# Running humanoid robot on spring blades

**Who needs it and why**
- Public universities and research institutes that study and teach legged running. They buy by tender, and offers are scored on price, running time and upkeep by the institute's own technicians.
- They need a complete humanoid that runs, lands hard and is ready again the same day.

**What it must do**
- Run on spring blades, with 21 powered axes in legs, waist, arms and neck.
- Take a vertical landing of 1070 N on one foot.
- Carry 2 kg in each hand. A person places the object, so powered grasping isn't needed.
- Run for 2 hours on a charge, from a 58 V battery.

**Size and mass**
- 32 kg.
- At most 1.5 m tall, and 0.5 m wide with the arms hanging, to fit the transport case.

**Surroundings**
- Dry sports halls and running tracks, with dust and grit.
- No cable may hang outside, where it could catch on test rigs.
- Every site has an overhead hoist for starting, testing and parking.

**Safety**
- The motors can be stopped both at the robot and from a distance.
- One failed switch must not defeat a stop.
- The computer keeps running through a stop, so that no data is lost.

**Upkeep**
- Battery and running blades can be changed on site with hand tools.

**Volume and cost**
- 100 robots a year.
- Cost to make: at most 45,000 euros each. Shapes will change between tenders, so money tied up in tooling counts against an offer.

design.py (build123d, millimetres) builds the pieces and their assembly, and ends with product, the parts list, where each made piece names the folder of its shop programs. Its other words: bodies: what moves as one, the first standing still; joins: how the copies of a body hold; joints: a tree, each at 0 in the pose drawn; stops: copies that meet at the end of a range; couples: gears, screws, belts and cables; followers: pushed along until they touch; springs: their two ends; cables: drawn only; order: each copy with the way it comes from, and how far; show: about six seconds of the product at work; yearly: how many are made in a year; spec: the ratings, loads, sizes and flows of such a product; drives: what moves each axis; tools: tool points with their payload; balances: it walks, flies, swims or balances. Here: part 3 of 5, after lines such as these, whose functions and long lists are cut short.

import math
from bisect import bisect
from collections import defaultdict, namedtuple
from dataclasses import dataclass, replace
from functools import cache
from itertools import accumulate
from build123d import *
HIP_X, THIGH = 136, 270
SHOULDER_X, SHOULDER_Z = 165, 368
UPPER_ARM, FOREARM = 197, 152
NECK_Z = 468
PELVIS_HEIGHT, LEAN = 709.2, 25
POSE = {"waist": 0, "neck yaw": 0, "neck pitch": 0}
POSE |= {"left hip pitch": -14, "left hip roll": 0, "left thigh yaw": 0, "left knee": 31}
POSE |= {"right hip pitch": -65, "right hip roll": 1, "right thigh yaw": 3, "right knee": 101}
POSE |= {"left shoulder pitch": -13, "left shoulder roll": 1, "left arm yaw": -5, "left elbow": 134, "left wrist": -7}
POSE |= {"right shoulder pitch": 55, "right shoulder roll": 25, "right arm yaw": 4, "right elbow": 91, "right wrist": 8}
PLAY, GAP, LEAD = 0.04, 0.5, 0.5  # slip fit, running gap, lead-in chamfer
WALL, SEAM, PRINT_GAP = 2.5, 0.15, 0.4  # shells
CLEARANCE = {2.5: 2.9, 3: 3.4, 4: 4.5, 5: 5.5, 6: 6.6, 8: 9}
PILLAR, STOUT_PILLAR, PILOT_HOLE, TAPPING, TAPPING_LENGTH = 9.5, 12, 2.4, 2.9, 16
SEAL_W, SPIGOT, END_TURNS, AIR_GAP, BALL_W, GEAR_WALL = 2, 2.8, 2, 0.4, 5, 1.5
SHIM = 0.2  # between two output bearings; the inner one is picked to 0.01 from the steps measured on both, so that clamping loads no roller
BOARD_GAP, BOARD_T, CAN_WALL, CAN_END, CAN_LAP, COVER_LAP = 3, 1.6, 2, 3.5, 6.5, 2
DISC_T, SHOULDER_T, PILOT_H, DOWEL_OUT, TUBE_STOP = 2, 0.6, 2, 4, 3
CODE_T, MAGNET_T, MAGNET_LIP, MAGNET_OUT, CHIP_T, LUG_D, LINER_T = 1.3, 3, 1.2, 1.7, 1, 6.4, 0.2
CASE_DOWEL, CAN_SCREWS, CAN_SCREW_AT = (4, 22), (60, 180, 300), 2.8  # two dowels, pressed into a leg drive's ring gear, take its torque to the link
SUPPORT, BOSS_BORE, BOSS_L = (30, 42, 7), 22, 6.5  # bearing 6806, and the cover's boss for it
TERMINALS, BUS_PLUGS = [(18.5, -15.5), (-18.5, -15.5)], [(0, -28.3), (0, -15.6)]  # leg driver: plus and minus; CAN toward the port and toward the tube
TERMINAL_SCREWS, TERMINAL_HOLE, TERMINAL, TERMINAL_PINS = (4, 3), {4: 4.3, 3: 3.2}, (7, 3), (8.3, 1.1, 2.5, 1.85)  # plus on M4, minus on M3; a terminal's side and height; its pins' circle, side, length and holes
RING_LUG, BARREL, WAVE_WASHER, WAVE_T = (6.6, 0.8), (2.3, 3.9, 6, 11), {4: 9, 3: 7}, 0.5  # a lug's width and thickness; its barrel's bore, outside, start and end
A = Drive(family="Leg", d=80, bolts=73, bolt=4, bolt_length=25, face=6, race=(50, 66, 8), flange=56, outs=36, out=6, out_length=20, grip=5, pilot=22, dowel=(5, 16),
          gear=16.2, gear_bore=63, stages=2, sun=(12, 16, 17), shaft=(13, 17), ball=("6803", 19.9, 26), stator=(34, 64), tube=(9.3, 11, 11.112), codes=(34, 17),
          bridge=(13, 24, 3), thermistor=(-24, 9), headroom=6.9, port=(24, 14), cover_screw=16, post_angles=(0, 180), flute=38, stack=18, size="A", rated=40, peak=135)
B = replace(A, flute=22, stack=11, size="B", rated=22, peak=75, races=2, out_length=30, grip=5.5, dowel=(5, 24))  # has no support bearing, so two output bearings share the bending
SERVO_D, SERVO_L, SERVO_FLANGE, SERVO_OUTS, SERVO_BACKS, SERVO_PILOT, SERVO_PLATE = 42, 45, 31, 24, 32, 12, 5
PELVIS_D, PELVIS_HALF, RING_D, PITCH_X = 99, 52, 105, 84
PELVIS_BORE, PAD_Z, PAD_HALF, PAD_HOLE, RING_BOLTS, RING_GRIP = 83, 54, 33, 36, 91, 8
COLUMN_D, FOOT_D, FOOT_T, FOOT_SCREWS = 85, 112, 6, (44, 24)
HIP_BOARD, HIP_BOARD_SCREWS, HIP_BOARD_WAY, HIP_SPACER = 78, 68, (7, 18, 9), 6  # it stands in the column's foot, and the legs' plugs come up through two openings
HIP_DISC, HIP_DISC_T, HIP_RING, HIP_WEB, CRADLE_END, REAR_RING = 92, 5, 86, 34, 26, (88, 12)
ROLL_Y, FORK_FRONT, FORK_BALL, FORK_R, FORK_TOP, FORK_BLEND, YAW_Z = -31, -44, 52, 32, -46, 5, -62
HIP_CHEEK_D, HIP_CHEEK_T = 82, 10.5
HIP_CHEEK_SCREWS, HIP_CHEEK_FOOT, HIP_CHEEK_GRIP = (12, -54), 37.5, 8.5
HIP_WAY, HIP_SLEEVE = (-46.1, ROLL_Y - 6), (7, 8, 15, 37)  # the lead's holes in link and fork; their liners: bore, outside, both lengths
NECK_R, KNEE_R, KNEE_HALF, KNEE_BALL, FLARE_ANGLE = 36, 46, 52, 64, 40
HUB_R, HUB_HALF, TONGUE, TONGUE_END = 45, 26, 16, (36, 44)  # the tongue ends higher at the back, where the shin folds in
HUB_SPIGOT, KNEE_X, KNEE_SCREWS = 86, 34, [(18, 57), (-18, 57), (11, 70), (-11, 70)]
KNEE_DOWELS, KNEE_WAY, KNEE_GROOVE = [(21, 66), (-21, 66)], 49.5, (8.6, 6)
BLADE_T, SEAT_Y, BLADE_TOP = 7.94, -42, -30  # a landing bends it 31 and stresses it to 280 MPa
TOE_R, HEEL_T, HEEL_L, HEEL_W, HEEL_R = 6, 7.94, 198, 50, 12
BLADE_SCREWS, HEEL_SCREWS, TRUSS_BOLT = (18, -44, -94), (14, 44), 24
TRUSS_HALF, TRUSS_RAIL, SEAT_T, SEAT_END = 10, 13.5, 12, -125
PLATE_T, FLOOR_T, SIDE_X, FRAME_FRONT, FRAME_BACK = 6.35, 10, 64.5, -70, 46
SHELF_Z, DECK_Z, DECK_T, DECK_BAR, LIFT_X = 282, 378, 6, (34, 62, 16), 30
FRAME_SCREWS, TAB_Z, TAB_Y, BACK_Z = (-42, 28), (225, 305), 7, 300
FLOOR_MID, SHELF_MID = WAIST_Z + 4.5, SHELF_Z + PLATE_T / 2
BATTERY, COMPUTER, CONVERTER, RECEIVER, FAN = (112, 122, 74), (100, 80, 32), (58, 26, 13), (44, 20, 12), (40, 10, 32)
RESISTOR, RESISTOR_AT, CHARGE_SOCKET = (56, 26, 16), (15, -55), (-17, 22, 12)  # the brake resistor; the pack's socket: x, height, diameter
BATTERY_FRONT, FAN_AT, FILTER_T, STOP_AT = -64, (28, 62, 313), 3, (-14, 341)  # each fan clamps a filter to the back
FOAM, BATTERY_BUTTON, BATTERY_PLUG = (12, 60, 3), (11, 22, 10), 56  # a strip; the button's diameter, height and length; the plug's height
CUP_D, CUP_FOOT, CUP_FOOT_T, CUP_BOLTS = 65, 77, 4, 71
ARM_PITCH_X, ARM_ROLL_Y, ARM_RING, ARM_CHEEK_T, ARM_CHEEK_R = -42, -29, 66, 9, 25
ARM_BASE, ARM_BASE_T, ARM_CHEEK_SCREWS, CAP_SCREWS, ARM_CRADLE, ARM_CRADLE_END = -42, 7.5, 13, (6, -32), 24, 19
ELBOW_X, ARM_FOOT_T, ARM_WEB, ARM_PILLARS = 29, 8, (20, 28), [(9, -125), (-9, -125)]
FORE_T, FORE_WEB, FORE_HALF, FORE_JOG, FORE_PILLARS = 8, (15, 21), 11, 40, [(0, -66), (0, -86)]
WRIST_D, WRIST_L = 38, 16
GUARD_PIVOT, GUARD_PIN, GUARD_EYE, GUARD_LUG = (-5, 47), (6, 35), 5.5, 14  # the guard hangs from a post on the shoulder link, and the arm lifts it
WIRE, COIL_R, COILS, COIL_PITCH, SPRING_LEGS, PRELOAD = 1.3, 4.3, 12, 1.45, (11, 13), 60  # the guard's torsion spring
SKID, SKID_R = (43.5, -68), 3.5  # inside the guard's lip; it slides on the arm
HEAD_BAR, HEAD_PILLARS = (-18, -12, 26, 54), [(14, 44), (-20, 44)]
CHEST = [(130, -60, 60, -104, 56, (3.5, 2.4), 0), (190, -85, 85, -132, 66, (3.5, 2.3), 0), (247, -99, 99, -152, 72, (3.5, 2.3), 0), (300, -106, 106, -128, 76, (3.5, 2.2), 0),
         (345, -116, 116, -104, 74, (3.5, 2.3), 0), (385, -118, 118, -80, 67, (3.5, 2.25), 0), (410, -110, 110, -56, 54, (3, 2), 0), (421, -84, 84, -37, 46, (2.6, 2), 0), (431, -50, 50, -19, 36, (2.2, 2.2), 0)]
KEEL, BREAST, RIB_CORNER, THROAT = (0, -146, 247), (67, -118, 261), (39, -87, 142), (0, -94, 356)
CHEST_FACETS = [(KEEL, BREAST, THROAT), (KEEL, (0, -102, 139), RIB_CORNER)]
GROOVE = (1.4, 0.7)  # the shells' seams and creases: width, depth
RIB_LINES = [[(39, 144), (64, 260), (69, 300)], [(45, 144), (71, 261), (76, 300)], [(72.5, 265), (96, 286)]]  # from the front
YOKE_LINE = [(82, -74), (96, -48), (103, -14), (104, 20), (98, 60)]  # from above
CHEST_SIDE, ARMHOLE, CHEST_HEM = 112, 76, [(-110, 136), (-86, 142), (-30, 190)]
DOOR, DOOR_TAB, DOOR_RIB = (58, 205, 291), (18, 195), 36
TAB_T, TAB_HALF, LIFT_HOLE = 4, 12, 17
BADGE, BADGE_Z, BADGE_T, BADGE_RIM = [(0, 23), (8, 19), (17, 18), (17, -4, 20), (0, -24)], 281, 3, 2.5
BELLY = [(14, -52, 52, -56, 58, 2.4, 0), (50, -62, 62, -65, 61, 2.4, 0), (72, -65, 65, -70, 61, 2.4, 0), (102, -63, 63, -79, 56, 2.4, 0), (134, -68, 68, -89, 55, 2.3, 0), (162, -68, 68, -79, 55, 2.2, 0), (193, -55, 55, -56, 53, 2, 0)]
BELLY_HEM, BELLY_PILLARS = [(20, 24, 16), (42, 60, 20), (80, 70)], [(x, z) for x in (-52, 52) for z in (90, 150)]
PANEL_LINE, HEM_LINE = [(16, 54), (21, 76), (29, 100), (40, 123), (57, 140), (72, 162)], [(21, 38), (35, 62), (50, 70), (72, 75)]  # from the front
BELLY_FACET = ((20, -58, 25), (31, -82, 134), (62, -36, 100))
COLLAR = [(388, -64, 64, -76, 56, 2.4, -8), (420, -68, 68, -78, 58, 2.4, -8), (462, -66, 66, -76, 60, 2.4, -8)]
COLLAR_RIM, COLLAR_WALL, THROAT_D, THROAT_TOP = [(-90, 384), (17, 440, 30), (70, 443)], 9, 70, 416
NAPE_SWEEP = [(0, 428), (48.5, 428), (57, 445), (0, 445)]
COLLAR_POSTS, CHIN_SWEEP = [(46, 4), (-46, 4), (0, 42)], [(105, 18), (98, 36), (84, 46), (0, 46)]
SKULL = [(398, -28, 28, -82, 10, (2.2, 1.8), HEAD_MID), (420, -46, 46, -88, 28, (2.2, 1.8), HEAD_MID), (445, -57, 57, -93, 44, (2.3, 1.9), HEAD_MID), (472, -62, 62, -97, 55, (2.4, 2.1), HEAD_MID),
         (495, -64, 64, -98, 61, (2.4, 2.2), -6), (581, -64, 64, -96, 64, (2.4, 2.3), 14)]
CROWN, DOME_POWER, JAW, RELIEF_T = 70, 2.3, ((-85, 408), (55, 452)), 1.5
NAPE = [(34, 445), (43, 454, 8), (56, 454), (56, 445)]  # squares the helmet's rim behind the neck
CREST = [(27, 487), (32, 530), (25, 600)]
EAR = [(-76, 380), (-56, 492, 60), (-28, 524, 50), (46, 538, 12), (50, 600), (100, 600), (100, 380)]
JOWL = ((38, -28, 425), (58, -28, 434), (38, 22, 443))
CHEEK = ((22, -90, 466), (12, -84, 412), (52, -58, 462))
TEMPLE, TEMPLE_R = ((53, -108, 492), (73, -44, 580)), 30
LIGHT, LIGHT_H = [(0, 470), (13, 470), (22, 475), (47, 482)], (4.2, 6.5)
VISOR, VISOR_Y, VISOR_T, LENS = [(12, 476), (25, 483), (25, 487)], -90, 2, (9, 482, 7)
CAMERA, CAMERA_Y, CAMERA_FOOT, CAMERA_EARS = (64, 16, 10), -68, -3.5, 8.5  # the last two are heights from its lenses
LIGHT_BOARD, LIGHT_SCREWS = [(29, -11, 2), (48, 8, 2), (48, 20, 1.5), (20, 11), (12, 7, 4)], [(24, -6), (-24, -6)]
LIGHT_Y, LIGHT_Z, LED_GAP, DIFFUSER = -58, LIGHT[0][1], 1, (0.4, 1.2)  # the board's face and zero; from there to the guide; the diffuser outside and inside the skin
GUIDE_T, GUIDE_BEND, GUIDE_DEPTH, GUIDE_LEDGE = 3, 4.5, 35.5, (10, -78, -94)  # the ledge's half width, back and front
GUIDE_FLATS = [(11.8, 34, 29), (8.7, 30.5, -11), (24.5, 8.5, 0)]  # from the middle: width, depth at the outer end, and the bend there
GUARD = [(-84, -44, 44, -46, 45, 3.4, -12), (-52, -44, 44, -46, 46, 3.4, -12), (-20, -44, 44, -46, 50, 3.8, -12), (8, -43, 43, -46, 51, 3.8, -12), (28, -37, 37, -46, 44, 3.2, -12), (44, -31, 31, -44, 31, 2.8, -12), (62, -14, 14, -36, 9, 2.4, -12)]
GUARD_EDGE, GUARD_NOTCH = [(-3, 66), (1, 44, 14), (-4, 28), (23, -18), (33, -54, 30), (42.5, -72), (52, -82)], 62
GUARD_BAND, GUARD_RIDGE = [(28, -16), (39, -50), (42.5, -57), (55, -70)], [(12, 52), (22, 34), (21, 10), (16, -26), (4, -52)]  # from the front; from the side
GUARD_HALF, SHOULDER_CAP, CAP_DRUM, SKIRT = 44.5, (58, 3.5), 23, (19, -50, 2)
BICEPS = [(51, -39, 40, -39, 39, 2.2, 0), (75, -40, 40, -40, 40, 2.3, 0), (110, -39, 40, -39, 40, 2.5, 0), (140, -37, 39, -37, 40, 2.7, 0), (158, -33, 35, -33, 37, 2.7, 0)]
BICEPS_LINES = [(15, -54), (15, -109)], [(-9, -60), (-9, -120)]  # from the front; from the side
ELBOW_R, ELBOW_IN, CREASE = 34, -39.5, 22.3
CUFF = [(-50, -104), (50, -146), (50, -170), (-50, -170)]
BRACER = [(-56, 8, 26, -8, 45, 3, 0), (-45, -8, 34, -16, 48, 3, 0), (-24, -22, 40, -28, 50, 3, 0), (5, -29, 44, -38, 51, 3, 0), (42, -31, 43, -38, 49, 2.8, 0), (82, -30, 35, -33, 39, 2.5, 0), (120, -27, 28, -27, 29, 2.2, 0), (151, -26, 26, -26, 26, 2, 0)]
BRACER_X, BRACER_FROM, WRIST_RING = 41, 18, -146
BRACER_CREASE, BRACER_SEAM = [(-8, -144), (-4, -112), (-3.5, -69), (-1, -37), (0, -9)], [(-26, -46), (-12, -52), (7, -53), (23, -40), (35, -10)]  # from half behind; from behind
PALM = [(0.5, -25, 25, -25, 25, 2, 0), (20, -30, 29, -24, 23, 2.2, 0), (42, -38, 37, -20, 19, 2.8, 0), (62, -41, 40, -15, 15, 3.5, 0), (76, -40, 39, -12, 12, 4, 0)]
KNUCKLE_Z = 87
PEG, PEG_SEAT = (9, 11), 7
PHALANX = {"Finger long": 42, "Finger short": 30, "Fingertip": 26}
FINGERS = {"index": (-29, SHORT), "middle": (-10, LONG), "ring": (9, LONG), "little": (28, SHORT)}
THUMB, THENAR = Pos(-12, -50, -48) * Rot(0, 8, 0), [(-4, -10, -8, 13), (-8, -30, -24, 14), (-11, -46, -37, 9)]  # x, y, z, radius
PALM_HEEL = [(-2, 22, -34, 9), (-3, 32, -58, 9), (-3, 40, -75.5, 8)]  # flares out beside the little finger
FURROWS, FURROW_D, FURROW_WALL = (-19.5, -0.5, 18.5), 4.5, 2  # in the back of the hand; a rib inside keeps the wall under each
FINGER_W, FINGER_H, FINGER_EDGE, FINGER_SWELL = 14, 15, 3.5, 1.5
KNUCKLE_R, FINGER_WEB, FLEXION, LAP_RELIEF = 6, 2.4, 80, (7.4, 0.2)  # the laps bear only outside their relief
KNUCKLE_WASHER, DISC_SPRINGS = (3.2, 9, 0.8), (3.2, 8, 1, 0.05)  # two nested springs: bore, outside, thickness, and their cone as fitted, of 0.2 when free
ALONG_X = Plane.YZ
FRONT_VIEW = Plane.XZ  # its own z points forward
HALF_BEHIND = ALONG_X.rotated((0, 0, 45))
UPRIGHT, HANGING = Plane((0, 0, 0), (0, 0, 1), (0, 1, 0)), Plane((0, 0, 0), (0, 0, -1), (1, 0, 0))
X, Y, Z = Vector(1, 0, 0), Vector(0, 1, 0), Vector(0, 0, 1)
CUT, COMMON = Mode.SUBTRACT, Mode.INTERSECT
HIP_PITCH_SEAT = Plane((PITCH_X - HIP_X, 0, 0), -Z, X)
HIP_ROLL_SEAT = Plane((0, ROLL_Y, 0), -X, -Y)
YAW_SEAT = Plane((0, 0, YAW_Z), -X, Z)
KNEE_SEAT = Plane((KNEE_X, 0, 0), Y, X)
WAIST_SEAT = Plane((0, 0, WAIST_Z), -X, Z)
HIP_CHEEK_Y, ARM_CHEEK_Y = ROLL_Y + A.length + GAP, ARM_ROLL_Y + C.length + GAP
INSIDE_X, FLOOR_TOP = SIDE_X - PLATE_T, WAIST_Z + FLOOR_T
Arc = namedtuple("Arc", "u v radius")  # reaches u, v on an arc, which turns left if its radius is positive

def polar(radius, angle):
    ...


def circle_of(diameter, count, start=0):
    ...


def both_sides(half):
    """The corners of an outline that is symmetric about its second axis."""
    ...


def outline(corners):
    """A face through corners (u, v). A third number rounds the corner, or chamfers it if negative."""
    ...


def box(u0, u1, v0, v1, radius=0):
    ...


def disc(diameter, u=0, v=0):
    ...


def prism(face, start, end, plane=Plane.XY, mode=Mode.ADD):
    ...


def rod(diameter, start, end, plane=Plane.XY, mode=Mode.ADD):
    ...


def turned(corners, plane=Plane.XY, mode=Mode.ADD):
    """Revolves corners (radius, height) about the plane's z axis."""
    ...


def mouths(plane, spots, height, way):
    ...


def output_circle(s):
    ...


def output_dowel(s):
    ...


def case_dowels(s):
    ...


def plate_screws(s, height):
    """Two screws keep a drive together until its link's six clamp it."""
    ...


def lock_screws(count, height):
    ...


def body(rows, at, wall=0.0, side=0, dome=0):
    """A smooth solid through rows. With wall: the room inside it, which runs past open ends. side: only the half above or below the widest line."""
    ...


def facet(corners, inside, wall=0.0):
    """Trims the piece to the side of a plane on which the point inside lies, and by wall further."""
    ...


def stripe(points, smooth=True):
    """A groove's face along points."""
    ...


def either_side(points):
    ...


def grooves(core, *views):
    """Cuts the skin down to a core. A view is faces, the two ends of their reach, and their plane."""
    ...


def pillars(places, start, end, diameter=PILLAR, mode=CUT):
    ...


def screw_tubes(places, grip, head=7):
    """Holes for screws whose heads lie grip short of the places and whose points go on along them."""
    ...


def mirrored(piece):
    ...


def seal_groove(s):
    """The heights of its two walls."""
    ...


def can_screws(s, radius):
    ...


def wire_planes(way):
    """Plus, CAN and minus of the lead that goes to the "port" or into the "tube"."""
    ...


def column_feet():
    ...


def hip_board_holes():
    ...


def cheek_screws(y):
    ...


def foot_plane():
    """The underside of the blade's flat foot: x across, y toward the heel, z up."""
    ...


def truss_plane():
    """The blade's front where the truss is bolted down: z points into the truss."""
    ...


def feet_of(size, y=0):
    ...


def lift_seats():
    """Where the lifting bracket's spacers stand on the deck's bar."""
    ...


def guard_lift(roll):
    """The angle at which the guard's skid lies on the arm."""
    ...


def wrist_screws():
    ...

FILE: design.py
# ======== Torso shells


def chest_body(side, wall=0.0):
    with BuildPart() as part:
        add(body(CHEST, UPRIGHT, wall, side))
        prism(box(-300, 300, 0, 600), -200, -1 if wall > 0 else 0, ALONG_X, CUT)
        prism(box(-300, 300, 0, 600), CHEST_SIDE - wall, 200, ALONG_X, CUT)
        if side < 0:
            for corners in CHEST_FACETS:
                facet(corners, (0, 0, 250), wall)
    return part.part


def chest_openings():
    prism(outline([(-200, 100), (-200, CHEST_HEM[0][1]), *CHEST_HEM, (200, CHEST_HEM[-1][1]), (200, 100)]), -10, 200, ALONG_X, CUT)
    prism(disc(ARMHOLE, 0, SHOULDER_Z), CHEST_SIDE - 22, 200, ALONG_X, CUT)
    add(body([(COLLAR[0][0] - 6, *COLLAR[0][1:]), *COLLAR[1:]], UPRIGHT, -0.6), mode=CUT)


def facet_groove(corners, start, end, width):
    """A shallow groove in a facet of the chest, between two places (x, z) seen from the front."""
    a, b, c = map(Vector, corners)
    normal = (b - a).cross(c - a).normalized()
    normal *= -math.copysign(1, normal.Y)
    p, q = (Vector(x, a.Y - (normal.X * (x - a.X) + normal.Z * (z - a.Z)) / normal.Y, z) for x, z in (start, end))
    prism(box(0, (q - p).length, -width / 2, width / 2), -0.8, 3, Plane(p, q - p, normal), CUT)


@cache
def make_chest_left():
    with BuildPart() as room:
        add(chest_body(-1, WALL))
        for z in TAB_Z:
            prism(box(-200, 20, z - TAB_HALF, z + TAB_HALF), SIDE_X, SIDE_X + TAB_T, ALONG_X, CUT)
        prism(box(-200, 20, 100, 385) - box(-80, 30, 150, 330) - outline([(-92, 120), (-134, 247), (-84, 352), (-60, 400), (30, 400), (30, 120)]), -2, 3, ALONG_X, CUT)
    with BuildPart() as part:
        add(chest_body(-1))
        add(room.part, mode=CUT)
        for z in TAB_Z:
            prism(box(-10, TAB_Y + 6, z - TAB_HALF, z + TAB_HALF) - disc(CLEARANCE[3], TAB_Y, z), SIDE_X, SIDE_X + TAB_T, ALONG_X)
        chest_openings()
        facet_groove(CHEST_FACETS[0], (22, 320), (58, 372), 2)
        grooves(chest_body(-1, GROOVE[1]), ([stripe(line, False) for line in RIB_LINES], 40, 170, FRONT_VIEW), ([stripe(YOKE_LINE)], 340, 440, Plane.XY))
    return part.part


def make_chest_right():
    return mirrored(make_chest_left())


def back_screws(side):
    return [(Vector(side * (SIDE_X - PLATE_T / 2), FRAME_BACK + 4, BACK_Z), -Y), (Vector(side * 30, FRAME_BACK, FLOOR_MID), -Y)]


def fan_screws(side):
    x, y, z = FAN_AT
    return [(Vector(side * (x + way * FAN[2] / 2), y, z + way * FAN[2] / 2), Y) for way in (1, -1)]


def fan_frame():
    """Closes the way from the slots to the filter, whose rim lies on it."""
    (x, _, z), half, way = FAN_AT, FAN[0] / 2, 14
    return box(x - half, x + half, z - half, z + half, 3) - box(x - way, x + way, z - way, z + way, 3)


def door_outline(gap=0.0):
    (half, low, high), (tab, foot) = DOOR, DOOR_TAB
    return outline(both_sides([(tab - gap, foot + gap, 3 - gap), (tab - gap, low + gap), (half - gap, low + gap, 3 - gap), (half - gap, high - gap, 3 - gap)]))


@cache
def make_back_left():
    with BuildPart() as room:
        add(chest_body(1, WALL))
        pillars(back_screws(1), -60, 0, PILLAR)
        prism(fan_frame(), -FAN_AT[1] - 30, -FAN_AT[1], FRONT_VIEW, CUT)
    with BuildPart() as part:
        add(chest_body(1))
        add(room.part, mode=CUT)
        chest_openings()
        grooves(chest_body(1, GROOVE[1]), ([stripe(YOKE_LINE)], 340, 440, Plane.XY))
        prism(door_outline(), -100, -40, FRONT_VIEW, CUT)
        rod(LIFT_HOLE, -9, 30, lift_seats()[0], CUT)
        for k in range(-2, 3):
            prism(box(FAN_AT[0] - 12, FAN_AT[0] + 12, FAN_AT[2] + 6 * k - 1.6, FAN_AT[2] + 6 * k + 1.6), -100, -40, FRONT_VIEW, CUT)
        screw_tubes(back_screws(1), 4)
        pillars(fan_screws(1), -1, 8, PILOT_HOLE)
    return part.part


def stop_plane():
    return Plane((STOP_AT[0], 75, STOP_AT[1]), X, Y)


def make_back_right():
    with BuildPart() as part:
        add(mirrored(make_back_left()))
        rod(24, -4, 0, stop_plane())
        rod(22, -14, -4, stop_plane(), CUT)  # the nut's way in, past the fan's frame
        rod(16.3, -12, 5, stop_plane(), CUT)
    return part.part


def door_screws():
    return [(Vector(way * x, FRAME_BACK, z), -Y) for x, z in ((20, SHELF_MID), (12, FLOOR_MID)) for way in (1, -1)]


def door_pads():
    """Where two foam strips press the pack against its stops."""
    return [Plane((way * DOOR_RIB, BATTERY_FRONT + BATTERY[1] + 2, FLOOR_TOP + BATTERY[2] / 2), X, -Y) for way in (1, -1)]


def make_battery_door():
    with BuildPart() as room:
        add(body(CHEST, UPRIGHT, WALL, 1))
        pillars(door_screws(), -60, 0, 8)
        for pad in door_pads():
            prism(box(-FOAM[0] / 2, FOAM[0] / 2, -FOAM[1] / 2, FOAM[1] / 2), -WALL, 0, pad, CUT)
            prism(box(-1.5, 1.5, -FOAM[1] / 2, FOAM[1] / 2), -40, 0, pad, CUT)
    with BuildPart() as part:
        add(body(CHEST, UPRIGHT, 0, 1))
        add(room.part, mode=CUT)
        prism(door_outline(0.4) - [disc(d + 3, x, FLOOR_TOP + z) for x, z, d in ((0, BATTERY_BUTTON[1], BATTERY_BUTTON[0]), CHARGE_SOCKET)], -100, -40, FRONT_VIEW, COMMON)
        screw_tubes(door_screws(), 4, 6)
    return part.part


def make_badge():
    shield, face = outline(both_sides([(p[0], p[1] + BADGE_Z, *p[2:]) for p in BADGE])), (KEEL, THROAT, Vector(KEEL) + X)
    with BuildPart() as field:
        prism(Face(shield.outer_wire().offset_2d(-BADGE_RIM, Kind.INTERSECTION)), 100, 160, FRONT_VIEW)
        facet(face, (0, -300, 250), BADGE_T - GROOVE[1])
    with BuildPart() as part:
        prism(shield, 100, 160, FRONT_VIEW)
        add(field.part, mode=CUT)
        with BuildPart(mode=Mode.PRIVATE) as chest:
            prism(box(-40, 40, 240, 320), 90, 170, FRONT_VIEW)
            for side in (1, -1):
                corners = [(side * x, y, z) for x, y, z in CHEST_FACETS[0]]
                facet(corners, (0, 0, 250))
        facet(face, (0, 0, 250), -BADGE_T)
        add(chest.part, mode=CUT)
    return part.part


def belly_body(side, wall=0.0):
    with BuildPart() as part:
        add(body(BELLY, UPRIGHT, wall, side))
        if side < 0:
            for way in (1, -1):
                facet([(way * x, y, z) for x, y, z in BELLY_FACET], (0, 0, 100), wall)
    return part.part


def belly_pins():
    return [(Vector(x, 0, z), -Y) for x, z in BELLY_PILLARS]


def belly_screw():
    return [(Vector(0, FOOT_D / 2, PAD_Z + FOOT_T / 2), -Y)]


def belly_shell(side):
    with BuildPart() as room:
        add(belly_body(side, WALL))
        pillars(belly_pins(), -100, 100)
        for z in (104, 138):
            prism(box(-100, 100, -100, 100) - disc(COLUMN_D + 0.2), z, z + WALL, mode=CUT)
    with BuildPart() as part:
        add(belly_body(side))
        add(room.part, mode=CUT)
        prism(outline(both_sides([*BELLY_HEM, (BELLY_HEM[-1][0], 0)])), -100, 100, FRONT_VIEW, CUT)
        grooves(belly_body(side, GROOVE[1]), (either_side(HEM_LINE) + either_side(PANEL_LINE) * (side < 0), -100, 100, FRONT_VIEW))
        rod(FOOT_D + 0.6, PAD_Z - 1, PAD_Z + FOOT_T + 6, mode=CUT)
        if side > 0:
            pillars(belly_screw(), -4, 0, 9, Mode.ADD)
            screw_tubes(belly_screw(), 4)
            screw_tubes(belly_pins(), 8)
        else:
            pillars(belly_pins(), -1, 11, PILOT_HOLE)
    return part.part


def make_belly_front():
    return belly_shell(-1)


def make_belly_back():
    return belly_shell(1)


def collar_posts():
    return [(Vector(x, y, DECK_Z), -Z) for x, y in COLLAR_POSTS]


def make_collar():
    floor, notch = COLLAR[0][0], SHOULDER_Z + CUP_FOOT / 2 + 1
    with BuildPart() as chin:
        turned(CHIN_SWEEP + [(r, -x) for r, x in reversed(CHIN_SWEEP)], Plane((0, 0, NECK_Z), Y, X))
        prism(box(-12, 200, 0, 600), -60, 60, ALONG_X, CUT)
    with BuildPart() as room:
        add(body(COLLAR, UPRIGHT, COLLAR_WALL))
        prism(box(-100, 100, -100, 100), floor - 5, floor + WALL, mode=CUT)
        rod(THROAT_D, floor, THROAT_TOP, mode=CUT)
        for way in (1, -1):
            prism(box(-52, 52, floor - 1, notch + WALL), way * (INSIDE_X - GAP - WALL), way * 100, ALONG_X, CUT)
    with BuildPart() as part:
        add(body(COLLAR, UPRIGHT))
        add(room.part, mode=CUT)
        rod(THROAT_D - 2 * WALL, floor - 1, THROAT_TOP + 1, mode=CUT)
        prism(outline([*COLLAR_RIM, (COLLAR_RIM[-1][0], 500), (COLLAR_RIM[0][0], 500)]), -100, 100, ALONG_X, CUT)
        for way in (1, -1):
            prism(box(-52, 52, floor - 1, notch), way * (INSIDE_X - GAP), way * 100, ALONG_X, CUT)
        add(chin.part, mode=CUT)
        turned(NAPE_SWEEP, mode=CUT)
        pillars(collar_posts(), DECK_Z - floor - 1, 0, PILLAR + 1, Mode.ADD)
        screw_tubes(collar_posts(), 4, 6.4)
    return part.part


# ======== Head


@cache
def skull(wall=0.0):
    (front, low), (back, high) = JAW
    with BuildPart() as part:
        add(body(SKULL, UPRIGHT, wall, dome=CROWN))
        facet([(0, front, low), (0, back, high), (9, back, high)], (0, 0, 500), wall)
        for way in (1, -1):
            for corners in (CHEEK, JOWL):
                facet([(way * x, y, z) for x, y, z in corners], (0, 0, 500), wall)
            start, end = (Vector(way * x, y, z) for x, y, z in TEMPLE)
            rod(2 * (TEMPLE_R + wall), -60, 160, Plane(start, z_dir=end - start), CUT)
    return part.part


def light_outline(more=0.0):
    low = [(x + more * (x == LIGHT[-1][0]), z - more) for x, z in LIGHT[1:]]
    high = [(x + more * (x == LIGHT[-1][0]), z + LIGHT_H[x == LIGHT[-1][0]] + more) for x, z in reversed(LIGHT[1:])]
    return outline(both_sides(low + high))


def head_pins():
    return [(Vector(x, HEAD_BAR[0], NECK_Z + z), -Y) for x, z in HEAD_PILLARS]


def face_screws():
    camera = [(Vector(x, CAMERA_Y - 3, LENS[1] + CAMERA_EARS), -Y) for x, _ in feet_of(CAMERA)]
    return camera, [(Vector(x, LIGHT_Y, LIGHT_Z + z), -Y) for x, z in LIGHT_SCREWS]


def neck_slot():
    prism(box(-38, 38, -58, 46, 26), 380, 462, mode=CUT)

def make_face_shell():
    (camera, light), (half, back, front), ledge = face_screws(), GUIDE_LEDGE, guide_plane().origin.Z - GUIDE_T / 2
    with BuildPart() as crest:
        add(body(SKULL, UPRIGHT, -RELIEF_T, dome=CROWN))
        prism(outline(both_sides(CREST)), -100, 120, FRONT_VIEW, COMMON)
    with BuildPart() as room:
        add(skull(WALL))
        pillars(head_pins(), 0, 100, STOUT_PILLAR)
        pillars(camera + light, 0, 40, 7)
        prism(box(-30, 30, VISOR[0][1] - 1, VISOR[-1][1] + 3), -VISOR_Y - 2, 120, FRONT_VIEW, CUT)
    with BuildPart() as part:
        add(skull())
        add(crest.part)
        add(room.part, mode=CUT)
        prism(outline(EAR), -100, 100, ALONG_X, CUT)
        pillars(head_pins(), 0, 35, STOUT_PILLAR, Mode.ADD)
        prism(outline(both_sides(VISOR)), -VISOR_Y, 120, FRONT_VIEW, CUT)
        prism(light_outline(SEAM / 3), 60, 120, FRONT_VIEW, CUT)
        prism(box(-half, half, front, back), ledge - WALL, ledge)
        for way in (1, -1):
            prism(disc(LENS[2], way * LENS[0], LENS[1]), 80, 120, FRONT_VIEW, CUT)
        neck_slot()
        pillars(head_pins(), -1, 9, PILOT_HOLE)
        pillars(camera + light, -1, 9, PILOT_HOLE)
    return part.part


def make_helmet():
    back = [(at + Y * (HEAD_BAR[1] - HEAD_BAR[0]), along) for at, along in head_pins()]
    with BuildPart() as room:
        add(skull(WALL))
        pillars(back, -100, 0, STOUT_PILLAR)
    with BuildPart() as part:
        add(skull())
        add(room.part, mode=CUT)
        prism(Pos(2 * SEAM, -2 * SEAM) * outline(EAR), -100, 100, ALONG_X, COMMON)
        neck_slot()
        prism(outline(NAPE), -100, 100, ALONG_X, CUT)
        screw_tubes(back, 3)
    return part.part


def make_diffuser():
    with BuildPart() as part:
        prism(light_outline(), 60, 120, FRONT_VIEW)
        add(skull(-DIFFUSER[0]), mode=COMMON)
        add(skull(DIFFUSER[1]), mode=CUT)
    return part.part


def guide_plane():
    """The middle of the light guide's back edge."""
    return Plane((0, LIGHT_Y - LED_GAP, LIGHT_Z + LIGHT_H[0] / 2))


def make_light_guide():
    """Clear sheet, bent hot to the line of the strip. The LEDs shine into its back edge, and its front edge lights the diffuser."""
    plane, depth, half = guide_plane(), GUIDE_DEPTH, GUIDE_T / 2
    with BuildPart() as part:
        for width, end, turn in GUIDE_FLATS:
            prism(outline([(0, 0), (0, -depth), (width, -end), (width, 0)]), -half, half, plane)
            if turn:
                axis = Axis(plane.from_local_coords((width, 0, math.copysign(GUIDE_BEND, turn))), -Y * turn)
                revolve(plane * (ALONG_X.offset(width) * box(-end, 0, -half, half)), axis, abs(turn))
                onward = Location(plane) * Pos(width, 0, math.copysign(GUIDE_BEND, turn)) * Rot(0, -turn, 0) * Pos(0, 0, -math.copysign(GUIDE_BEND, turn))
                plane, depth = Plane(onward), end
        mirror(about=Plane.YZ)
    return part.part


def make_visor():
    with BuildPart() as part:
        prism(outline(both_sides([(x - 0.3, z + (0.3 if z < VISOR[-1][1] else -0.3)) for x, z in VISOR])), 0, VISOR_T)
    return part.part


# ======== Arm shells


def make_shoulder_guard():
    plane, pivot = Plane((0, 0, 0), Z, X), FRONT_VIEW.shift_origin((GUARD_PIVOT[0], 0, GUARD_PIVOT[1]))
    bar, lug = disc(4, SPRING_LEGS[1] - 3, -COIL_R - WIRE / 2 - 2), GUARD_PIN[1] / 2
    web = outline([(0, GUARD_EYE), Arc(0, -GUARD_EYE, GUARD_EYE), (8, -10), (14, -10), (14, GUARD_EYE)])
    with BuildPart() as room:
        add(body(GUARD, plane, WALL))
        for way in (1, -1):
            prism(box(10, 80, -10, 30), way * GUARD_LUG, way * lug, pivot, CUT)
        turned([(0, -SKID_R), Arc(SKID_R, 0, SKID_R), (SKID_R, 20), (0, 20)], Plane((SKID[0], 0, SKID[1]), Y, X), CUT)
    with BuildPart() as part:
        add(body(GUARD, plane))
        add(room.part, mode=CUT)
        grooves(body(GUARD, plane, GROOVE[1]), ([stripe(GUARD_BAND, False)], -80, 80, FRONT_VIEW), (either_side(GUARD_RIDGE), 0, 80, ALONG_X))
        prism(outline([*GUARD_EDGE, (GUARD_EDGE[-1][0], -100), (-80, -100), (-80, GUARD_EDGE[0][1])]) + disc(GUARD_NOTCH), -80, 80, FRONT_VIEW, CUT)
        for way in (1, -1):
            prism(web - disc(GUARD_PIN[0] + PRINT_GAP), way * GUARD_LUG, way * lug, pivot)
        prism(bar, -GUARD_LUG, GUARD_LUG, pivot)
    return part.part


def cap_screws():
    return mouths(Plane.XY, [(x * CAP_SCREWS[0], CAP_SCREWS[1]) for x in (1, -1)], SKIRT[2], -1)


def make_shoulder_cap():
    """Stands on a cheek of the fork: a drum, the disc that shows in the guard's round notch, and a skirt down to the arm's shell."""
    r, dome, rim = SHOULDER_CAP[0] / 2, SHOULDER_CAP[1], GUARD_HALF - ARM_CHEEK_Y - ARM_CHEEK_T
    with BuildPart() as part:
        turned([(0, rim), (r, rim), (r, rim + 1.2), (r - 1.5, rim + 2.2), Arc(0, rim + dome, 290)])
        prism(box(-SKIRT[0], SKIRT[0], SKIRT[1], 0, 2), 0, SKIRT[2])
        prism(box(-CAP_DRUM, CAP_DRUM, -CAP_DRUM, r - 3, CAP_DRUM - 0.5), 0, rim)
        rod(2 * (CAP_DRUM - WALL), -1, rim, mode=CUT)
        pillars(cap_screws(), -1, SKIRT[2] + 1, CLEARANCE[3])
    return part.part


def crease(centre, way, wall=0.0):
    """What a limb gives up on its front so that the elbow folds: way is 1 above the elbow, -1 below."""
    y, z = polar(200, 90 + CREASE)
    shift = wall / math.cos(math.radians(CREASE))
    return outline([(shift, centre), (y + shift, centre + way * z), (-200, centre + way * z), (-200, centre)])


def cuff(side):
    with BuildPart() as part:
        add(body(BICEPS, HANGING, -1.2))
        prism(outline(CUFF) & box(-60, 60, -BICEPS[-1][0] + 0.5, 0), 0, 60 * side, ALONG_X, COMMON)
    return part.part


def biceps_body(side, wall=0.0):
    """The inner half carries the housing of the elbow's drive."""
    end, barrel, mouth = -BICEPS[-1][0], ELBOW_R - wall, ARM_WEB[0] - GAP + bool(wall)
    with BuildPart() as part:
        add(body(BICEPS, HANGING, wall, side))
        if not wall:
            add(cuff(side))
        if wall:
            prism(box(-60, 60, -200, end + wall), -60, 60, ALONG_X, CUT)
        if side < 0:
            prism(box(-14 + wall, 24 - wall, -UPPER_ARM, end + 12), ELBOW_IN + 9 + wall, bool(wall), ALONG_X)
            prism(box(-14 + wall, 24 - wall, -UPPER_ARM, end - 2 * SEAM + 3 * wall), -2, mouth, ALONG_X)
        prism(crease(-UPPER_ARM, 1, wall), -60, 60, ALONG_X, CUT)
        if side < 0:
            turned([(0, mouth), (barrel, mouth), (barrel, ELBOW_IN + 7 + wall / 2), (barrel - 13, ELBOW_IN + wall), (0, ELBOW_IN + wall)], ALONG_X.shift_origin((0, 0, -UPPER_ARM)))
    return part.part


def arm_pins(spots, x):
    return [(Vector(x, y, z), X) for y, z in spots]


def arm_shell(shape, side, spots, web):
    with BuildPart() as room:
        add(shape(side, WALL))
        pillars(arm_pins(spots, web[side > 0]), 0, 80 * side, STOUT_PILLAR)
    add(shape(side))
    add(room.part, mode=CUT)
    if side > 0:
        pillars(arm_pins(spots, web[1]), -1, 7.5, PILOT_HOLE)
    else:
        pillars(arm_pins(spots, web[0]), -web[0] - 1, 0, STOUT_PILLAR, Mode.ADD)
        screw_tubes(arm_pins(spots, web[0]), TAPPING_LENGTH - 6 - (web[1] - web[0]))


@cache
def make_upper_arm_outer_left():
    with BuildPart() as part:
        arm_shell(biceps_body, 1, ARM_PILLARS, ARM_WEB)
        grooves(body(BICEPS, HANGING, GROOVE[1], 1), ([stripe(BICEPS_LINES[0], False)], 20, 60, FRONT_VIEW), ([stripe(BICEPS_LINES[1], False)], 20, 60, ALONG_X))
        prism(box(-14, 14, -UPPER_ARM, -BICEPS[-1][0] + 4), -1, ARM_WEB[1] + GAP, ALONG_X, CUT)
    return part.part


@cache
def make_upper_arm_inner_left():
    with BuildPart() as part:
        arm_shell(biceps_body, -1, ARM_PILLARS, ARM_WEB)
    return part.part


def bracer_body(side, wall=0.0):
    with BuildPart() as part:
        add(body(BRACER, HANGING, wall, side))
        prism(crease(0, -1, wall), -60, BRACER_X + wall, ALONG_X, CUT)
    return part.part


def forearm_shell(side):
    with BuildPart() as part:
        arm_shell(bracer_body, side, FORE_PILLARS, FORE_WEB)
        grooves(bracer_body(side, GROOVE[1]), ([stripe(BRACER_CREASE)] * (side > 0), 0, 60, HALF_BEHIND), ([stripe(BRACER_SEAM)], -20, -60, FRONT_VIEW), ([disc(80)], WRIST_RING, WRIST_RING - GROOVE[0], Plane.XY))
        prism(disc(2 * ELBOW_R + 3) + box(-80, 80, -BRACER_FROM, 80), -60, BRACER_X, ALONG_X, CUT)
    return part.part


@cache
def make_forearm_outer_left():
    return forearm_shell(1)


@cache
def make_forearm_inner_left():
    return forearm_shell(-1)


def make_upper_arm_outer_right():
    return mirrored(make_upper_arm_outer_left())


def make_upper_arm_inner_right():
    return mirrored(make_upper_arm_inner_left())


def make_forearm_outer_right():
    return mirrored(make_forearm_outer_left())


def make_forearm_inner_right():
    return mirrored(make_forearm_inner_left())


# ======== Hand: a segment hangs from a pin along y, with its back toward +x


def finger_bar(*rows):
    """Rows of height and swell."""
    corners = ((1, 1), (-1, 1), (-1, -1), (1, -1))
    loft([Plane.XY.offset(z) * outline([(x * (FINGER_H / 2 + swell), y * (FINGER_W / 2 + swell), FINGER_EDGE + 2 * (x < 0) + swell) for x, y in corners]) for z, swell in rows])


def knuckle_side(way):
    """The far side of a knuckle, for the segment above it (1) or below it (-1): shoulders meet at the back when straight, at the front when bent."""
    x, z = polar(40, 180 - way * FLEXION / 2)
    return outline([(0, 0), (40, 0), (40, -way * 40), (-40, -way * 40), (-40, z), (x, z)])


def knuckle_lap(z, way, side):
    """Half of a knuckle, on one side of y = 0, with a pocket for the washer under the nut or the screw's head."""
    plane = FRONT_VIEW.shift_origin((0, 0, z))
    prism(knuckle_side(way) - disc(2 * KNUCKLE_R), -20, 20, plane, CUT)
    rod(2 * (KNUCKLE_R + PRINT_GAP), 0, side * 20, plane, CUT)
    rod(LAP_RELIEF[0], 0, -side * LAP_RELIEF[1], plane, CUT)
    rod(KNUCKLE_WASHER[1] + PRINT_GAP, -side * FINGER_WEB, -side * 20, plane, CUT)
    rod(CLEARANCE[3], -20, 20, plane, CUT)


def make_knuckle():
    """A finger's root, with the peg that goes into the palm."""
    top, (peg, length) = KNUCKLE_Z - PALM[-1][0], PEG
    with BuildPart() as part:
        finger_bar((top, FINGER_SWELL - 0.3), (-KNUCKLE_R - 1, -0.2))
        knuckle_lap(0, 1, -1)
        prism(box(-peg / 2, peg / 2, -peg / 2, peg / 2, 1), top, top + length)
        prism(disc(PILOT_HOLE, 0, top + length / 2), -peg, peg, ALONG_X, CUT)
    return part.part


def make_finger_segment(length):
    with BuildPart() as part:
        finger_bar((KNUCKLE_R + 1, -0.8), (-length / 2, FINGER_SWELL), (-length - KNUCKLE_R - 1, -0.8))
        knuckle_lap(0, -1, 1)
        knuckle_lap(-length, 1, -1)
    return part.part


def make_fingertip():
    length = PHALANX["Fingertip"]
    with BuildPart() as part:
        finger_bar((KNUCKLE_R + 1, -0.8), (-length / 3, FINGER_SWELL - 0.3), (-length - 1, -1))
        prism(outline([(12, 10), (12, -length + 9), (6, -length, 4), (-2, -length, 7), (-12, -length + 16), (-12, 10)]), -20, 20, FRONT_VIEW, COMMON)
        prism(outline(both_sides([(11, 20), (11, -length + 12), (5, -length + 0.2, 5)])), -20, 20, ALONG_X, COMMON)
        knuckle_lap(0, -1, 1)
    return part.part


def make_disc_springs():
    bore, outside, thick, cone = DISC_SPRINGS
    with BuildPart() as part:
        turned([(outside / 2, 0), (outside / 2, thick), (bore / 2 + 1.2, thick + cone), (bore / 2, thick + cone), (bore / 2, cone), (outside / 2 - 0.4, 0)])
    return part.part


def digit_roots():
    return {name: Pos(0, y, -KNUCKLE_Z) for name, (y, _) in FINGERS.items()} | {"thumb": THUMB}


def peg_screws():
    return mouths(ALONG_X, [(y, PEG[1] / 2 - PALM[-1][0]) for y, _ in FINGERS.values()], -PEG_SEAT, 1)


def furrows(diameter, before=0):
    for y in FURROWS:
        start, end = Vector(23.5, 0.45 * y, -22), Vector(11, y, -PALM[-1][0] - 2)
        rod(diameter, -before, (end - start).length, Plane(start, z_dir=end - start), CUT)


def palm(side):
    socket = (PEG[0] + PRINT_GAP) / 2
    with BuildPart() as stub:
        finger_bar((14, FINGER_SWELL), (-KNUCKLE_R - 1, -0.4))
        knuckle_lap(0, 1, -side)
    with BuildPart() as room:
        add(body(PALM, HANGING, 3))
        prism(box(-60, 60, -60, 60), -WRIST_L - 2, 5, mode=CUT)
        prism(box(-60, 60, -60, 60), -100, -PALM[-1][0] + PEG[1] + WALL, mode=CUT)
        furrows(FURROW_D + 2 * FURROW_WALL, FURROW_WALL)
    with BuildPart() as part:
        add(body(PALM, HANGING))
        for swelling in (THENAR, PALM_HEEL):
            loft([Plane.XY.offset(z) * disc(2 * radius, x, y) for x, y, z, radius in swelling])
        add(THUMB * stub.part)
        add(room.part, mode=CUT)
        for y, _ in FINGERS.values():
            prism(box(-socket, socket, y - socket, y + socket, 1), -KNUCKLE_Z, PEG[1] + PRINT_GAP - PALM[-1][0], mode=CUT)
        pillars(peg_screws(), 0, PEG_SEAT, CLEARANCE[3])
        pillars(peg_screws(), -20, 0, 6.2)
        rod(WRIST_D + 0.3, -WRIST_L - 0.3, 1, mode=CUT)
        rod(WRIST_D - 8, -WRIST_L - 5, 1, mode=CUT)
        furrows(FURROW_D)
        screw_tubes(wrist_screws(), 3.15, 6.2)
    return part.part


def make_palm_left():
    return palm(1)


def make_palm_right():
    return mirrored(palm(-1))


# ======== What goes where, and in which order

FRAME = {"pelvis": Pos(0, 0, PELVIS_HEIGHT) * Rot(LEAN, 0, 0)}
PLACES, BODIES, WHERE = defaultdict(list), defaultdict(list, pelvis=[]), {}
JOINTS, JOINS, COUPLES, DRIVES, STOPS, FOLLOWERS, SPRINGS, CABLES, ORDER = ([] for _ in range(9))
HERE = Location()
SIDES = {"left": 1, "right": -1}
SCREWS = {"Cap": "ISO4762", "Button": "ISO7380", "Sunk": "ISO10642", "Tapping": "TAPPING"}


def spot(body, point, at=HERE):
    return [round(v, 3) for v in (FRAME[body] * at * Pos(Vector(point))).position]


def heading(body, way, at=HERE):
    place = FRAME[body] * at
    return [round(v, 6) for v in (place * Pos(Vector(way))).position - place.position]


def hinge(name, on, moves, at, axis, limits=None, angle=None, **more):
    angle = POSE[name] if angle is None else angle
    FRAME[moves] = FRAME[on] * at * Location((0, 0, 0), tuple(axis), angle)
    JOINTS.append({"name": name, "type": "hinge", "on": on, "moves": moves, "at": spot(on, (0, 0, 0), at), "axis": heading(on, axis, at), **more} | ({"range": [end - angle for end in limits]} if limits else {}))


def copy_of(piece, body, at=HERE):
    PLACES[piece].append(FRAME[body] * at)
    name = f"{piece}-{len(PLACES[piece])}"
    BODIES[body].append(name)
    WHERE[name] = (body, at)
    return name


def bring(steps, copies, body, way, travel, at=HERE):
    steps.append({"put": list(copies)} | ({"from": heading(body, way, at), "travel": travel} if steps else {}))


def put(steps, piece, body, at=HERE, way=Z, travel=60):
    """Adds a copy, which comes from way in its own coordinates."""
    name = copy_of(piece, body, at)
    bring(steps, [name], body, way, travel, at)
    return name


def put_group(steps, name, group, body, way, travel, at=HERE):
    ORDER.append({"group": name, "steps": group})
    bring(steps, ["@" + name], body, way, travel, at)


def fasten(steps, kind, d, length, body, places, at=HERE, under=0.0, travel=0):
    """Screws whose heads bear at places, or under short of them."""
    piece, last = f"{kind} screw {'' if kind == 'Tapping' else 'M'}{d:g}x{length:g}", None
    for point, along in places:
        name = copy_of(piece, body, at * Location(Plane(Vector(point) - along * under, z_dir=-along)))
        if last is not None and (along - last).length < 1e-6:
            steps[-1]["put"].append(name)
        else:
            bring(steps, [name], body, -along, travel or length + 2, at)
        last = along


def bearing(steps, name, outer_body, inner_body, at, way, travel=20):
    inner_at = FRAME[inner_body].inverse() * FRAME[outer_body] * at
    rings = [copy_of(name + " outer ring", outer_body, at), copy_of(name + " inner ring", inner_body, inner_at)]
    bring(steps, rings, outer_body, way, travel, at)
    return rings


def join(how, *pairs):
    JOINS.extend([a, b, how] for a, b in pairs)


Module = namedtuple("Module", "size steps case at out out_at leads")


def motor(joint, s, case, at, rotor):
    """Built on the bench: the sun and each bearing go onto the shaft in the open, and the leads are soldered to the board from above."""
    steps, spin, board, family = [], [], at * SEAT(s.board_plane), s.family + " "
    can, stator = put(steps, "Can " + s.size, case, at), put(steps, "Stator " + s.size, case, at, Z, 40)
    shaft, sun = put(spin, "Rotor shaft " + s.size, rotor), put(spin, family + "sun gear", rotor, Pos(0, 0, -s.boss_from), Z, 10)
    magnets = put(spin, "Magnet ring " + s.size, rotor, HERE, -Z, 40)
    balls = [bearing(spin, "Bearing " + s.ball[0], case, rotor, at * Pos(0, 0, -s.ball_depths[0] - BALL_W), -Z, 40)]
    put_group(steps, joint + " rotor set", spin, case, Z, 45, at)
    balls.append(bearing(steps, "Bearing " + s.ball[0], case, rotor, at * Pos(0, 0, -s.ball_depths[1] - BALL_W), -Z))
    code = put(steps, family + "rotor encoder ring", rotor, Pos(0, 0, -s.code_end), -Z, 10)
    card = put(steps, family + "driver board", case, board, Z, 15)
    for d, place in zip(TERMINAL_SCREWS, TERMINALS * (s.family == "Leg")):
        join("solder", (put(steps, f"Terminal M{d}", case, board * Pos(*place, BOARD_T), Z, 10), card))
    fasten(steps, "Button", 2.5, 6, case, mouths(Plane.XY, s.posts, BOARD_T, -1), board)
    join("press", *((inner, shaft) for _, inner in balls))
    join("glue", (sun, shaft), (stator, can), (magnets, shaft), (code, shaft), *((outer, can) for outer, _ in balls))
    return steps, stator, magnets, sun


def drive(joint, s, case, at, out, out_at, speed, leads=("tube", "port")):
    """Builds a drive aside, without its cover: its case on one link, its output on the other, its rotor a body of its own."""
    steps, front, train, rotor, family = [], [], [], joint + " rotor", s.family + " "
    kind, main = "Yaw " if s is B else family, next(j for j in JOINTS if j["name"] == joint)
    same = Vector(main["axis"]).dot(Vector(heading(case, Z, at))) * (1 if main["on"] == case else -1)
    hinge(rotor, case, rotor, at, Z * round(same), angle=0)
    plate = put(steps, kind + "front plate", case, at)
    put(steps, family + "O-ring", case, at * Pos(0, 0, sum(seal_groove(s)) / 2), Z, 10)
    first, behind = Pos(0, 0, -s.race_from - s.race[2]), Pos(0, 0, (1 - s.races) * (s.race[2] + SHIM))
    races = [bearing(steps, family + "output bearing", case, out, at * first, -Z)]
    flange, pipe = put(front, kind + "output flange", out, out_at), put(front, "Cable tube " + s.size, out, out_at, -Z, 20)
    bush = put(front, family + "cable bush", out, out_at, Z, 10)
    dowel = put(front, "Dowel %dx%d" % s.dowel, out, out_at * Pos(*output_dowel(s)[0], DOWEL_OUT - s.dowel[1]), Z, 30)
    if s is B:  # flange and carrier are each pressed into an inner ring that lies on the anvil, before the shims part the two
        put_group(steps, joint + " flange set", front, case, Z, 80, at)
        put(steps, "Outer shim", case, at * first * Pos(0, 0, -SHIM), -Z, 60)
        put(steps, "Inner shim", out, out_at * first * Pos(0, 0, -SHIM), -Z, 60)
        races.append(bearing(train, family + "output bearing", case, out, at * first * behind, -Z))
    gears = [copy_of(family + "ring gear", case, at * behind), copy_of(family + "planet carrier", out, out_at * behind)]
    bring(train if case_dowels(s) else steps, gears, case, -Z, 30, at)
    pins = [put(train, "Dowel %dx%d" % CASE_DOWEL, case, at * Pos(*spot, -s.plate_end - 6), Z, 25) for spot in case_dowels(s)]
    if train:
        put_group(steps, joint + " gear set", train, case, -Z, 60, at)
    if s is B:
        fasten(steps, "Sunk", s.bolt, s.bolt_length, case, mouths(Plane.XY, circle_of(s.bolts, 6, 30), -s.face - 0.15, -1), at)
    else:
        fasten(steps, "Sunk", 2.5, 16, case, plate_screws(s, -s.face - 0.15), at)
        put_group(steps, joint + " flange set", front, case, Z, 80, at)
    cartridge, stator, magnets, sun = motor(joint, s, case, at, rotor)
    put_group(steps, joint + " motor", cartridge, case, -Z, 50, at)
    fasten(steps, "Sunk", 2.5, 6, case, can_screws(s, s.d / 2 - 0.15), at)
    put(steps, "Tube liner " + s.size, out, out_at * Pos(0, 0, MAGNET_LIP - s.magnet_end), -Z, 75)
    code = put(steps, family + "output encoder ring", out, out_at * Pos(0, 0, -s.magnet_end), -Z, 10)
    join("press", *((outer, plate) for outer, _ in races), *((inner, hub) for (_, inner), hub in zip(races[::-1], (gears[1], flange))), (dowel, flange), (pipe, flange), *((pin, gears[0]) for pin in pins))
    join("press", (gears[0], plate))  # a pilot, tight only for handling: the link's screws clamp it
    join("glue", (code, pipe), (bush, flange))
    COUPLES.append({"follows": rotor, "drive": joint, "ratio": s.ratio, "between": [sun, gears[1]], "unit": True})
    DRIVES.append({"joint": joint, "by": [stator, magnets], "rated": s.rated, "peak": s.peak, "speed": speed, "brake": False})
    MODULES[joint] = Module(s, steps, case, at, out, out_at, leads)
    return MODULES[joint]


def connected(steps, m, at):
    """The lugs of a leg drive's leads, back to back under a wave washer and a screw, and the guard over them."""
    for k, d, place in zip((0, 2), TERMINAL_SCREWS, TERMINALS):
        for turn, way in zip((0, 180), m.leads):
            bring(steps, [copy_of(f"Ring lug M{d}", m.case, at * SEAT(wire_planes(way)[k]) * Rot(turn, 0, 0))], m.case, Z, 10, at)
        top = BOARD_T + TERMINAL[1] + len(m.leads) * RING_LUG[1]
        put(steps, f"Wave washer M{d}", m.case, at * Pos(*place, top), Z, 10)
        fasten(steps, "Button", d, 6, m.case, mouths(Plane.XY, [place], top + WAVE_T, -1), at)
    put(steps, "Terminal guard", m.case, at, Z, 15)


def covered(steps, m, support=False):
    """Closes a drive once its leads are on. A support bearing is pressed on the cover beforehand, with the anvil under the boss."""
    s, group, at = m.size, [], m.at * SEAT(m.size.board_plane)
    cover = put(group, s.family + " cover", m.case, at)
    if support:
        _, inner = bearing(group, "Bearing 6806", m.out, m.case, m.out_at * Pos(0, 0, -s.length - GAP - SUPPORT[2]), -Z)
        join("press", (inner, cover))
    if s.family == "Leg":
        connected(steps, m, at)
        join("glue", (put(group, "Heat pad", m.case, at, -Z, 15), cover))
    if len(group) > 1:
        put_group(steps, cover + " set", group, m.case, Z, 15, at)
    else:
        bring(steps, [cover], m.case, Z, 15, at)
    fasten(steps, "Sunk", 2.5, s.cover_screw, m.case, mouths(Plane.XY, s.lugs, s.length - s.board_at - 0.15, -1), at)


def case_screws(steps, m):
    fasten(steps, "Sunk", m.size.bolt, m.size.bolt_length, m.case, mouths(Plane.XY, circle_of(m.size.bolts, 6, 30), -1, -1), m.at)


def output_screws(steps, m, grip=None, length=None, travel=0, kind="Cap"):
    fasten(steps, kind, m.size.out, length or m.size.out_length, m.out, mouths(Plane.XY, output_circle(m.size), grip or m.size.grip, -1), m.out_at, travel=travel)


def housed(m, piece):
    """The drive, closed, with the ring or cup that is screwed to its case."""
    covered(m.steps, m)
    put(m.steps, piece, m.case, m.at, Z, 70)
    case_screws(m.steps, m)


def collared(steps, joint):
    """The drive goes straight onto the teeth of its tube, only the collar turns, and two set screws lock it."""
    m = MODULES[joint]
    covered(m.steps, m)
    put_group(steps, joint + " drive", m.steps, m.case, Z, 90, m.at)
    put(steps, "Drive collar", m.case, m.at, Z, 30)
    bring(steps, [copy_of("Collar lock", m.case, m.at * Pos(place)) for place, _ in lock_screws(2, -B.face)], m.case, Z, 10, m.at)


def slid_in(steps, joint):
    m = MODULES[joint]
    put_group(steps, joint + " drive", m.steps, m.case, -Z, 90, m.at)
    case_screws(steps, m)


def supported(steps, m, cheek_piece, cheek_at):
    """The drive's cover with the bearing on its boss."""
    covered(steps, m, support=True)
    cheek = copy_of(cheek_piece, m.out, cheek_at)
    bring(steps, [cheek], m.out, -Z, 40, m.out_at)
    return cheek


def lined(steps, piece, link, plane, travel):
    """A sleeve in a link's cable hole; it comes in along the plane's normal."""
    body, at = WHERE[link]
    join("glue", (put(steps, piece, body, at * SEAT(plane), Z, travel), link))


def servo(steps, joint, case, at, out, out_at, speed, way=Z):
    pair = [copy_of("Servo case", case, at), copy_of("Servo output", out, out_at)]
    bring(steps, pair, case, way, 12, at)
    DRIVES.append({"joint": joint, "by": pair, "rated": 2, "peak": 6, "speed": speed, "brake": False})


def servo_screws(steps, body, at, case=False):
    places = mouths(Plane.XY, circle_of(SERVO_BACKS, 4, 45), -SERVO_L - SERVO_PLATE, 1) if case else mouths(Plane.XY, circle_of(SERVO_OUTS, 6), SERVO_PLATE, -1)
    fasten(steps, "Cap", 3, 10, body, places, at)


def capped(steps, piece, body, plane, link):
    join("press", (put(steps, piece, body, Location(plane), Z, 10), link))


MODULES, MAIN = {}, []
SEAT = Location

for side, s in SIDES.items():
    hinge(f"{side} hip pitch", "pelvis", f"{side} hip", Pos(s * HIP_X, 0, 0), X, (-90, 90))
    hinge(f"{side} hip roll", f"{side} hip", f"{side} hip fork", HERE, -Y * s, (-10, 30))
    hinge(f"{side} thigh yaw", f"{side} hip fork", f"{side} thigh", HERE, Z * s, (-45, 45))
    hinge(f"{side} knee", f"{side} thigh", f"{side} shin", Pos(0, 0, -THIGH), X, (0, 135))
hinge("waist", "pelvis", "torso", HERE, Z, (-90, 90))
for side, s in SIDES.items():
    hinge(f"{side} shoulder pitch", "torso", f"{side} shoulder", Pos(s * SHOULDER_X, 0, SHOULDER_Z), X, (-150, 150))
    hinge(f"{side} shoulder roll", f"{side} shoulder", f"{side} shoulder fork", HERE, -Y * s, (-10, 120))
    hinge(f"{side} guard", f"{side} shoulder", f"{side} guard", Pos(s * GUARD_PIVOT[0], 0, GUARD_PIVOT[1]), -Y * s, (guard_lift(-12), guard_lift(124)), guard_lift(POSE[f"{side} shoulder roll"]))
    hinge(f"{side} arm yaw", f"{side} shoulder fork", f"{side} upper arm", HERE, Z * s, (-90, 90))
    hinge(f"{side} elbow", f"{side} upper arm", f"{side} forearm", Pos(0, 0, -UPPER_ARM), -X, (0, 135))
    hinge(f"{side} wrist", f"{side} forearm", f"{side} hand", Pos(0, 0, -FOREARM), Z * s, (-90, 90))
hinge("neck yaw", "torso", "neck", HERE, Z, (-60, 60), after={"neck pitch": -25})  # the chin lies in the collar: the controller allows 25 each way with the head level, and all 60 with it raised, as in the run
hinge("neck pitch", "neck", "head", Pos(0, 0, NECK_Z), X, (-30, 30))


def build_pelvis():
    put(MAIN, "Pelvis", "pelvis")
    for side, s in SIDES.items():
        turn = Rot(0, 90 - 90 * s, 0)
        m = drive(f"{side} hip pitch", A, "pelvis", SEAT(Plane((s * PITCH_X, 0, 0), Z, X * s)), f"{side} hip", turn * SEAT(HIP_PITCH_SEAT), 1150)
        housed(m, "Pelvis ring")
        put_group(MAIN, f"{side} hip pitch drive", m.steps, "pelvis", X * s, 70)
        fasten(MAIN, "Cap", 4, 16, "pelvis", mouths(Plane.XY, circle_of(RING_BOLTS, 6), PELVIS_HALF - PITCH_X + RING_GRIP, -1), m.at)
    bring(MAIN, [copy_of("Hip board spacer", "pelvis", Pos(*hole, PAD_Z)) for hole in hip_board_holes()], "pelvis", Z, 10)
    put(MAIN, "Hip board", "pelvis", Pos(0, 0, PAD_Z + HIP_SPACER), Z, 20)
    fasten(MAIN, "Button", 3, 16, "pelvis", mouths(Plane.XY, hip_board_holes(), PAD_Z + HIP_SPACER + BOARD_T, -1))
    put(MAIN, "Waist column", "pelvis")
    fasten(MAIN, "Cap", 5, 16, "pelvis", mouths(Plane.XY, column_feet(), PAD_Z + FOOT_T, -1))
    drive("waist", B, "pelvis", SEAT(WAIST_SEAT), "torso", SEAT(WAIST_SEAT), 690, ["port"])
    collared(MAIN, "waist")
    put(MAIN, "Belly front", "pelvis", HERE, -Y, 80)
    put(MAIN, "Belly back", "pelvis", HERE, Y, 80)
    fasten(MAIN, "Tapping", TAPPING, TAPPING_LENGTH, "pelvis", belly_pins(), under=8)
    fasten(MAIN, "Button", 3, 10, "pelvis", belly_screw(), under=4)


def build_shin(side):
    steps, blade, shin, foot = [], [], f"{side} shin", SEAT(foot_plane())
    put(steps, "Shin bracket", shin)
    drive(f"{side} knee", A, shin, SEAT(KNEE_SEAT), f"{side} thigh", Pos(0, 0, -THIGH) * SEAT(KNEE_SEAT), 1150, ["tube"])
    slid_in(steps, f"{side} knee")
    spring = put(blade, "Blade", shin)
    heel = put(blade, "Heel leaf", shin, foot, -Z, 20)
    fasten(blade, "Sunk", 6, 16, shin, mouths(Plane.XY, [(0, v) for v in HEEL_SCREWS], -HEEL_T, 1), foot)
    join("glue", (put(blade, "Heel sole", shin, foot, -Z, 20), heel), (put(blade, "Toe sole", shin, foot, -Z, 20), spring))
    put_group(steps, f"{side} blade", blade, shin, -Y, 40)
    across, high, low = BLADE_SCREWS
    fasten(steps, "Button", 6, 20, shin, [((x * across, SEAT_Y - BLADE_T, high), Y) for x in (1, -1)])
    fasten(steps, "Button", 6, 20, shin, [((x * across, SEAT_Y + SEAT_T, low), -Y) for x in (1, -1)])
    fasten(steps, "Sunk", 5, 30, shin, mouths(truss_plane(), [(0, 0)], 0, 1))
    put(steps, "Lock nut M5", shin, SEAT(truss_plane().offset(BLADE_T + TRUSS_RAIL)), Z, 9)
    return steps

def build_leg(side, s):
    leg, arch = [], []
    hip, fork, thigh, knee, turn = f"{side} hip", f"{side} hip fork", f"{side} thigh", Pos(0, 0, -THIGH), Rot(0, 90 - 90 * s, 0)
    link = put(MAIN, "Hip link", hip, turn, X, 30)
    lined(MAIN, "Hip link sleeve", link, Plane((HIP_WAY[0], CRADLE_END - HIP_SLEEVE[2], 0), z_dir=Y), 20)
    output_screws(MAIN, MODULES[f"{side} hip pitch"])
    roll = drive(f"{side} hip roll", A, hip, turn * SEAT(HIP_ROLL_SEAT), fork, SEAT(HIP_ROLL_SEAT), 860)
    slid_in(MAIN, f"{side} hip roll")
    tube = put(leg, "Thigh", thigh, knee)
    for y, z in KNEE_DOWELS:
        join("press", (put(leg, "Dowel 5x16", thigh, knee * SEAT(Plane((TONGUE - 10, y, z), z_dir=X)), Z, 20), tube))
    yaw = drive(f"{side} thigh yaw", B, thigh, SEAT(YAW_SEAT), fork, SEAT(YAW_SEAT), 860)
    collared(leg, f"{side} thigh yaw")
    yoke = put(arch, "Hip fork", fork)
    lined(arch, "Hip fork sleeve", yoke, Plane((0, HIP_WAY[1], -B.pilot / 2), z_dir=-Z), 55)
    put_group(leg, f"{side} hip fork set", arch, fork, Z, 20)
    output_screws(leg, yaw)
    shin, m = build_shin(side), MODULES[f"{side} knee"]
    outer = put(shin, "Knee drive cheek", thigh, knee, X, 30)
    output_screws(shin, m)
    put_group(leg, f"{side} shin set", shin, thigh, X, 110)
    inner = supported(leg, m, "Knee bearing cheek", knee)
    fasten(leg, "Cap", 5, 45, thigh, mouths(ALONG_X, KNEE_SCREWS, -TONGUE - 5, 1), knee)
    for way, cheek in ((1, outer), (-1, inner)):
        capped(leg, "Knee cap", thigh, Plane((way * KNEE_HALF, 0, -THIGH), z_dir=X * way), cheek)
    put_group(MAIN, f"{side} leg", leg, fork, -Y, 110)
    output_screws(MAIN, roll)
    cheek = supported(MAIN, roll, "Hip cheek", HERE)
    fasten(MAIN, "Cap", 5, 20, fork, cheek_screws(HIP_CHEEK_FOOT + HIP_CHEEK_GRIP))
    capped(MAIN, "Hip cap", fork, Plane((0, FORK_FRONT, 0), z_dir=-Y), yoke)
    capped(MAIN, "Hip cap", fork, Plane((0, HIP_CHEEK_Y + HIP_CHEEK_T, 0), z_dir=Y), cheek)
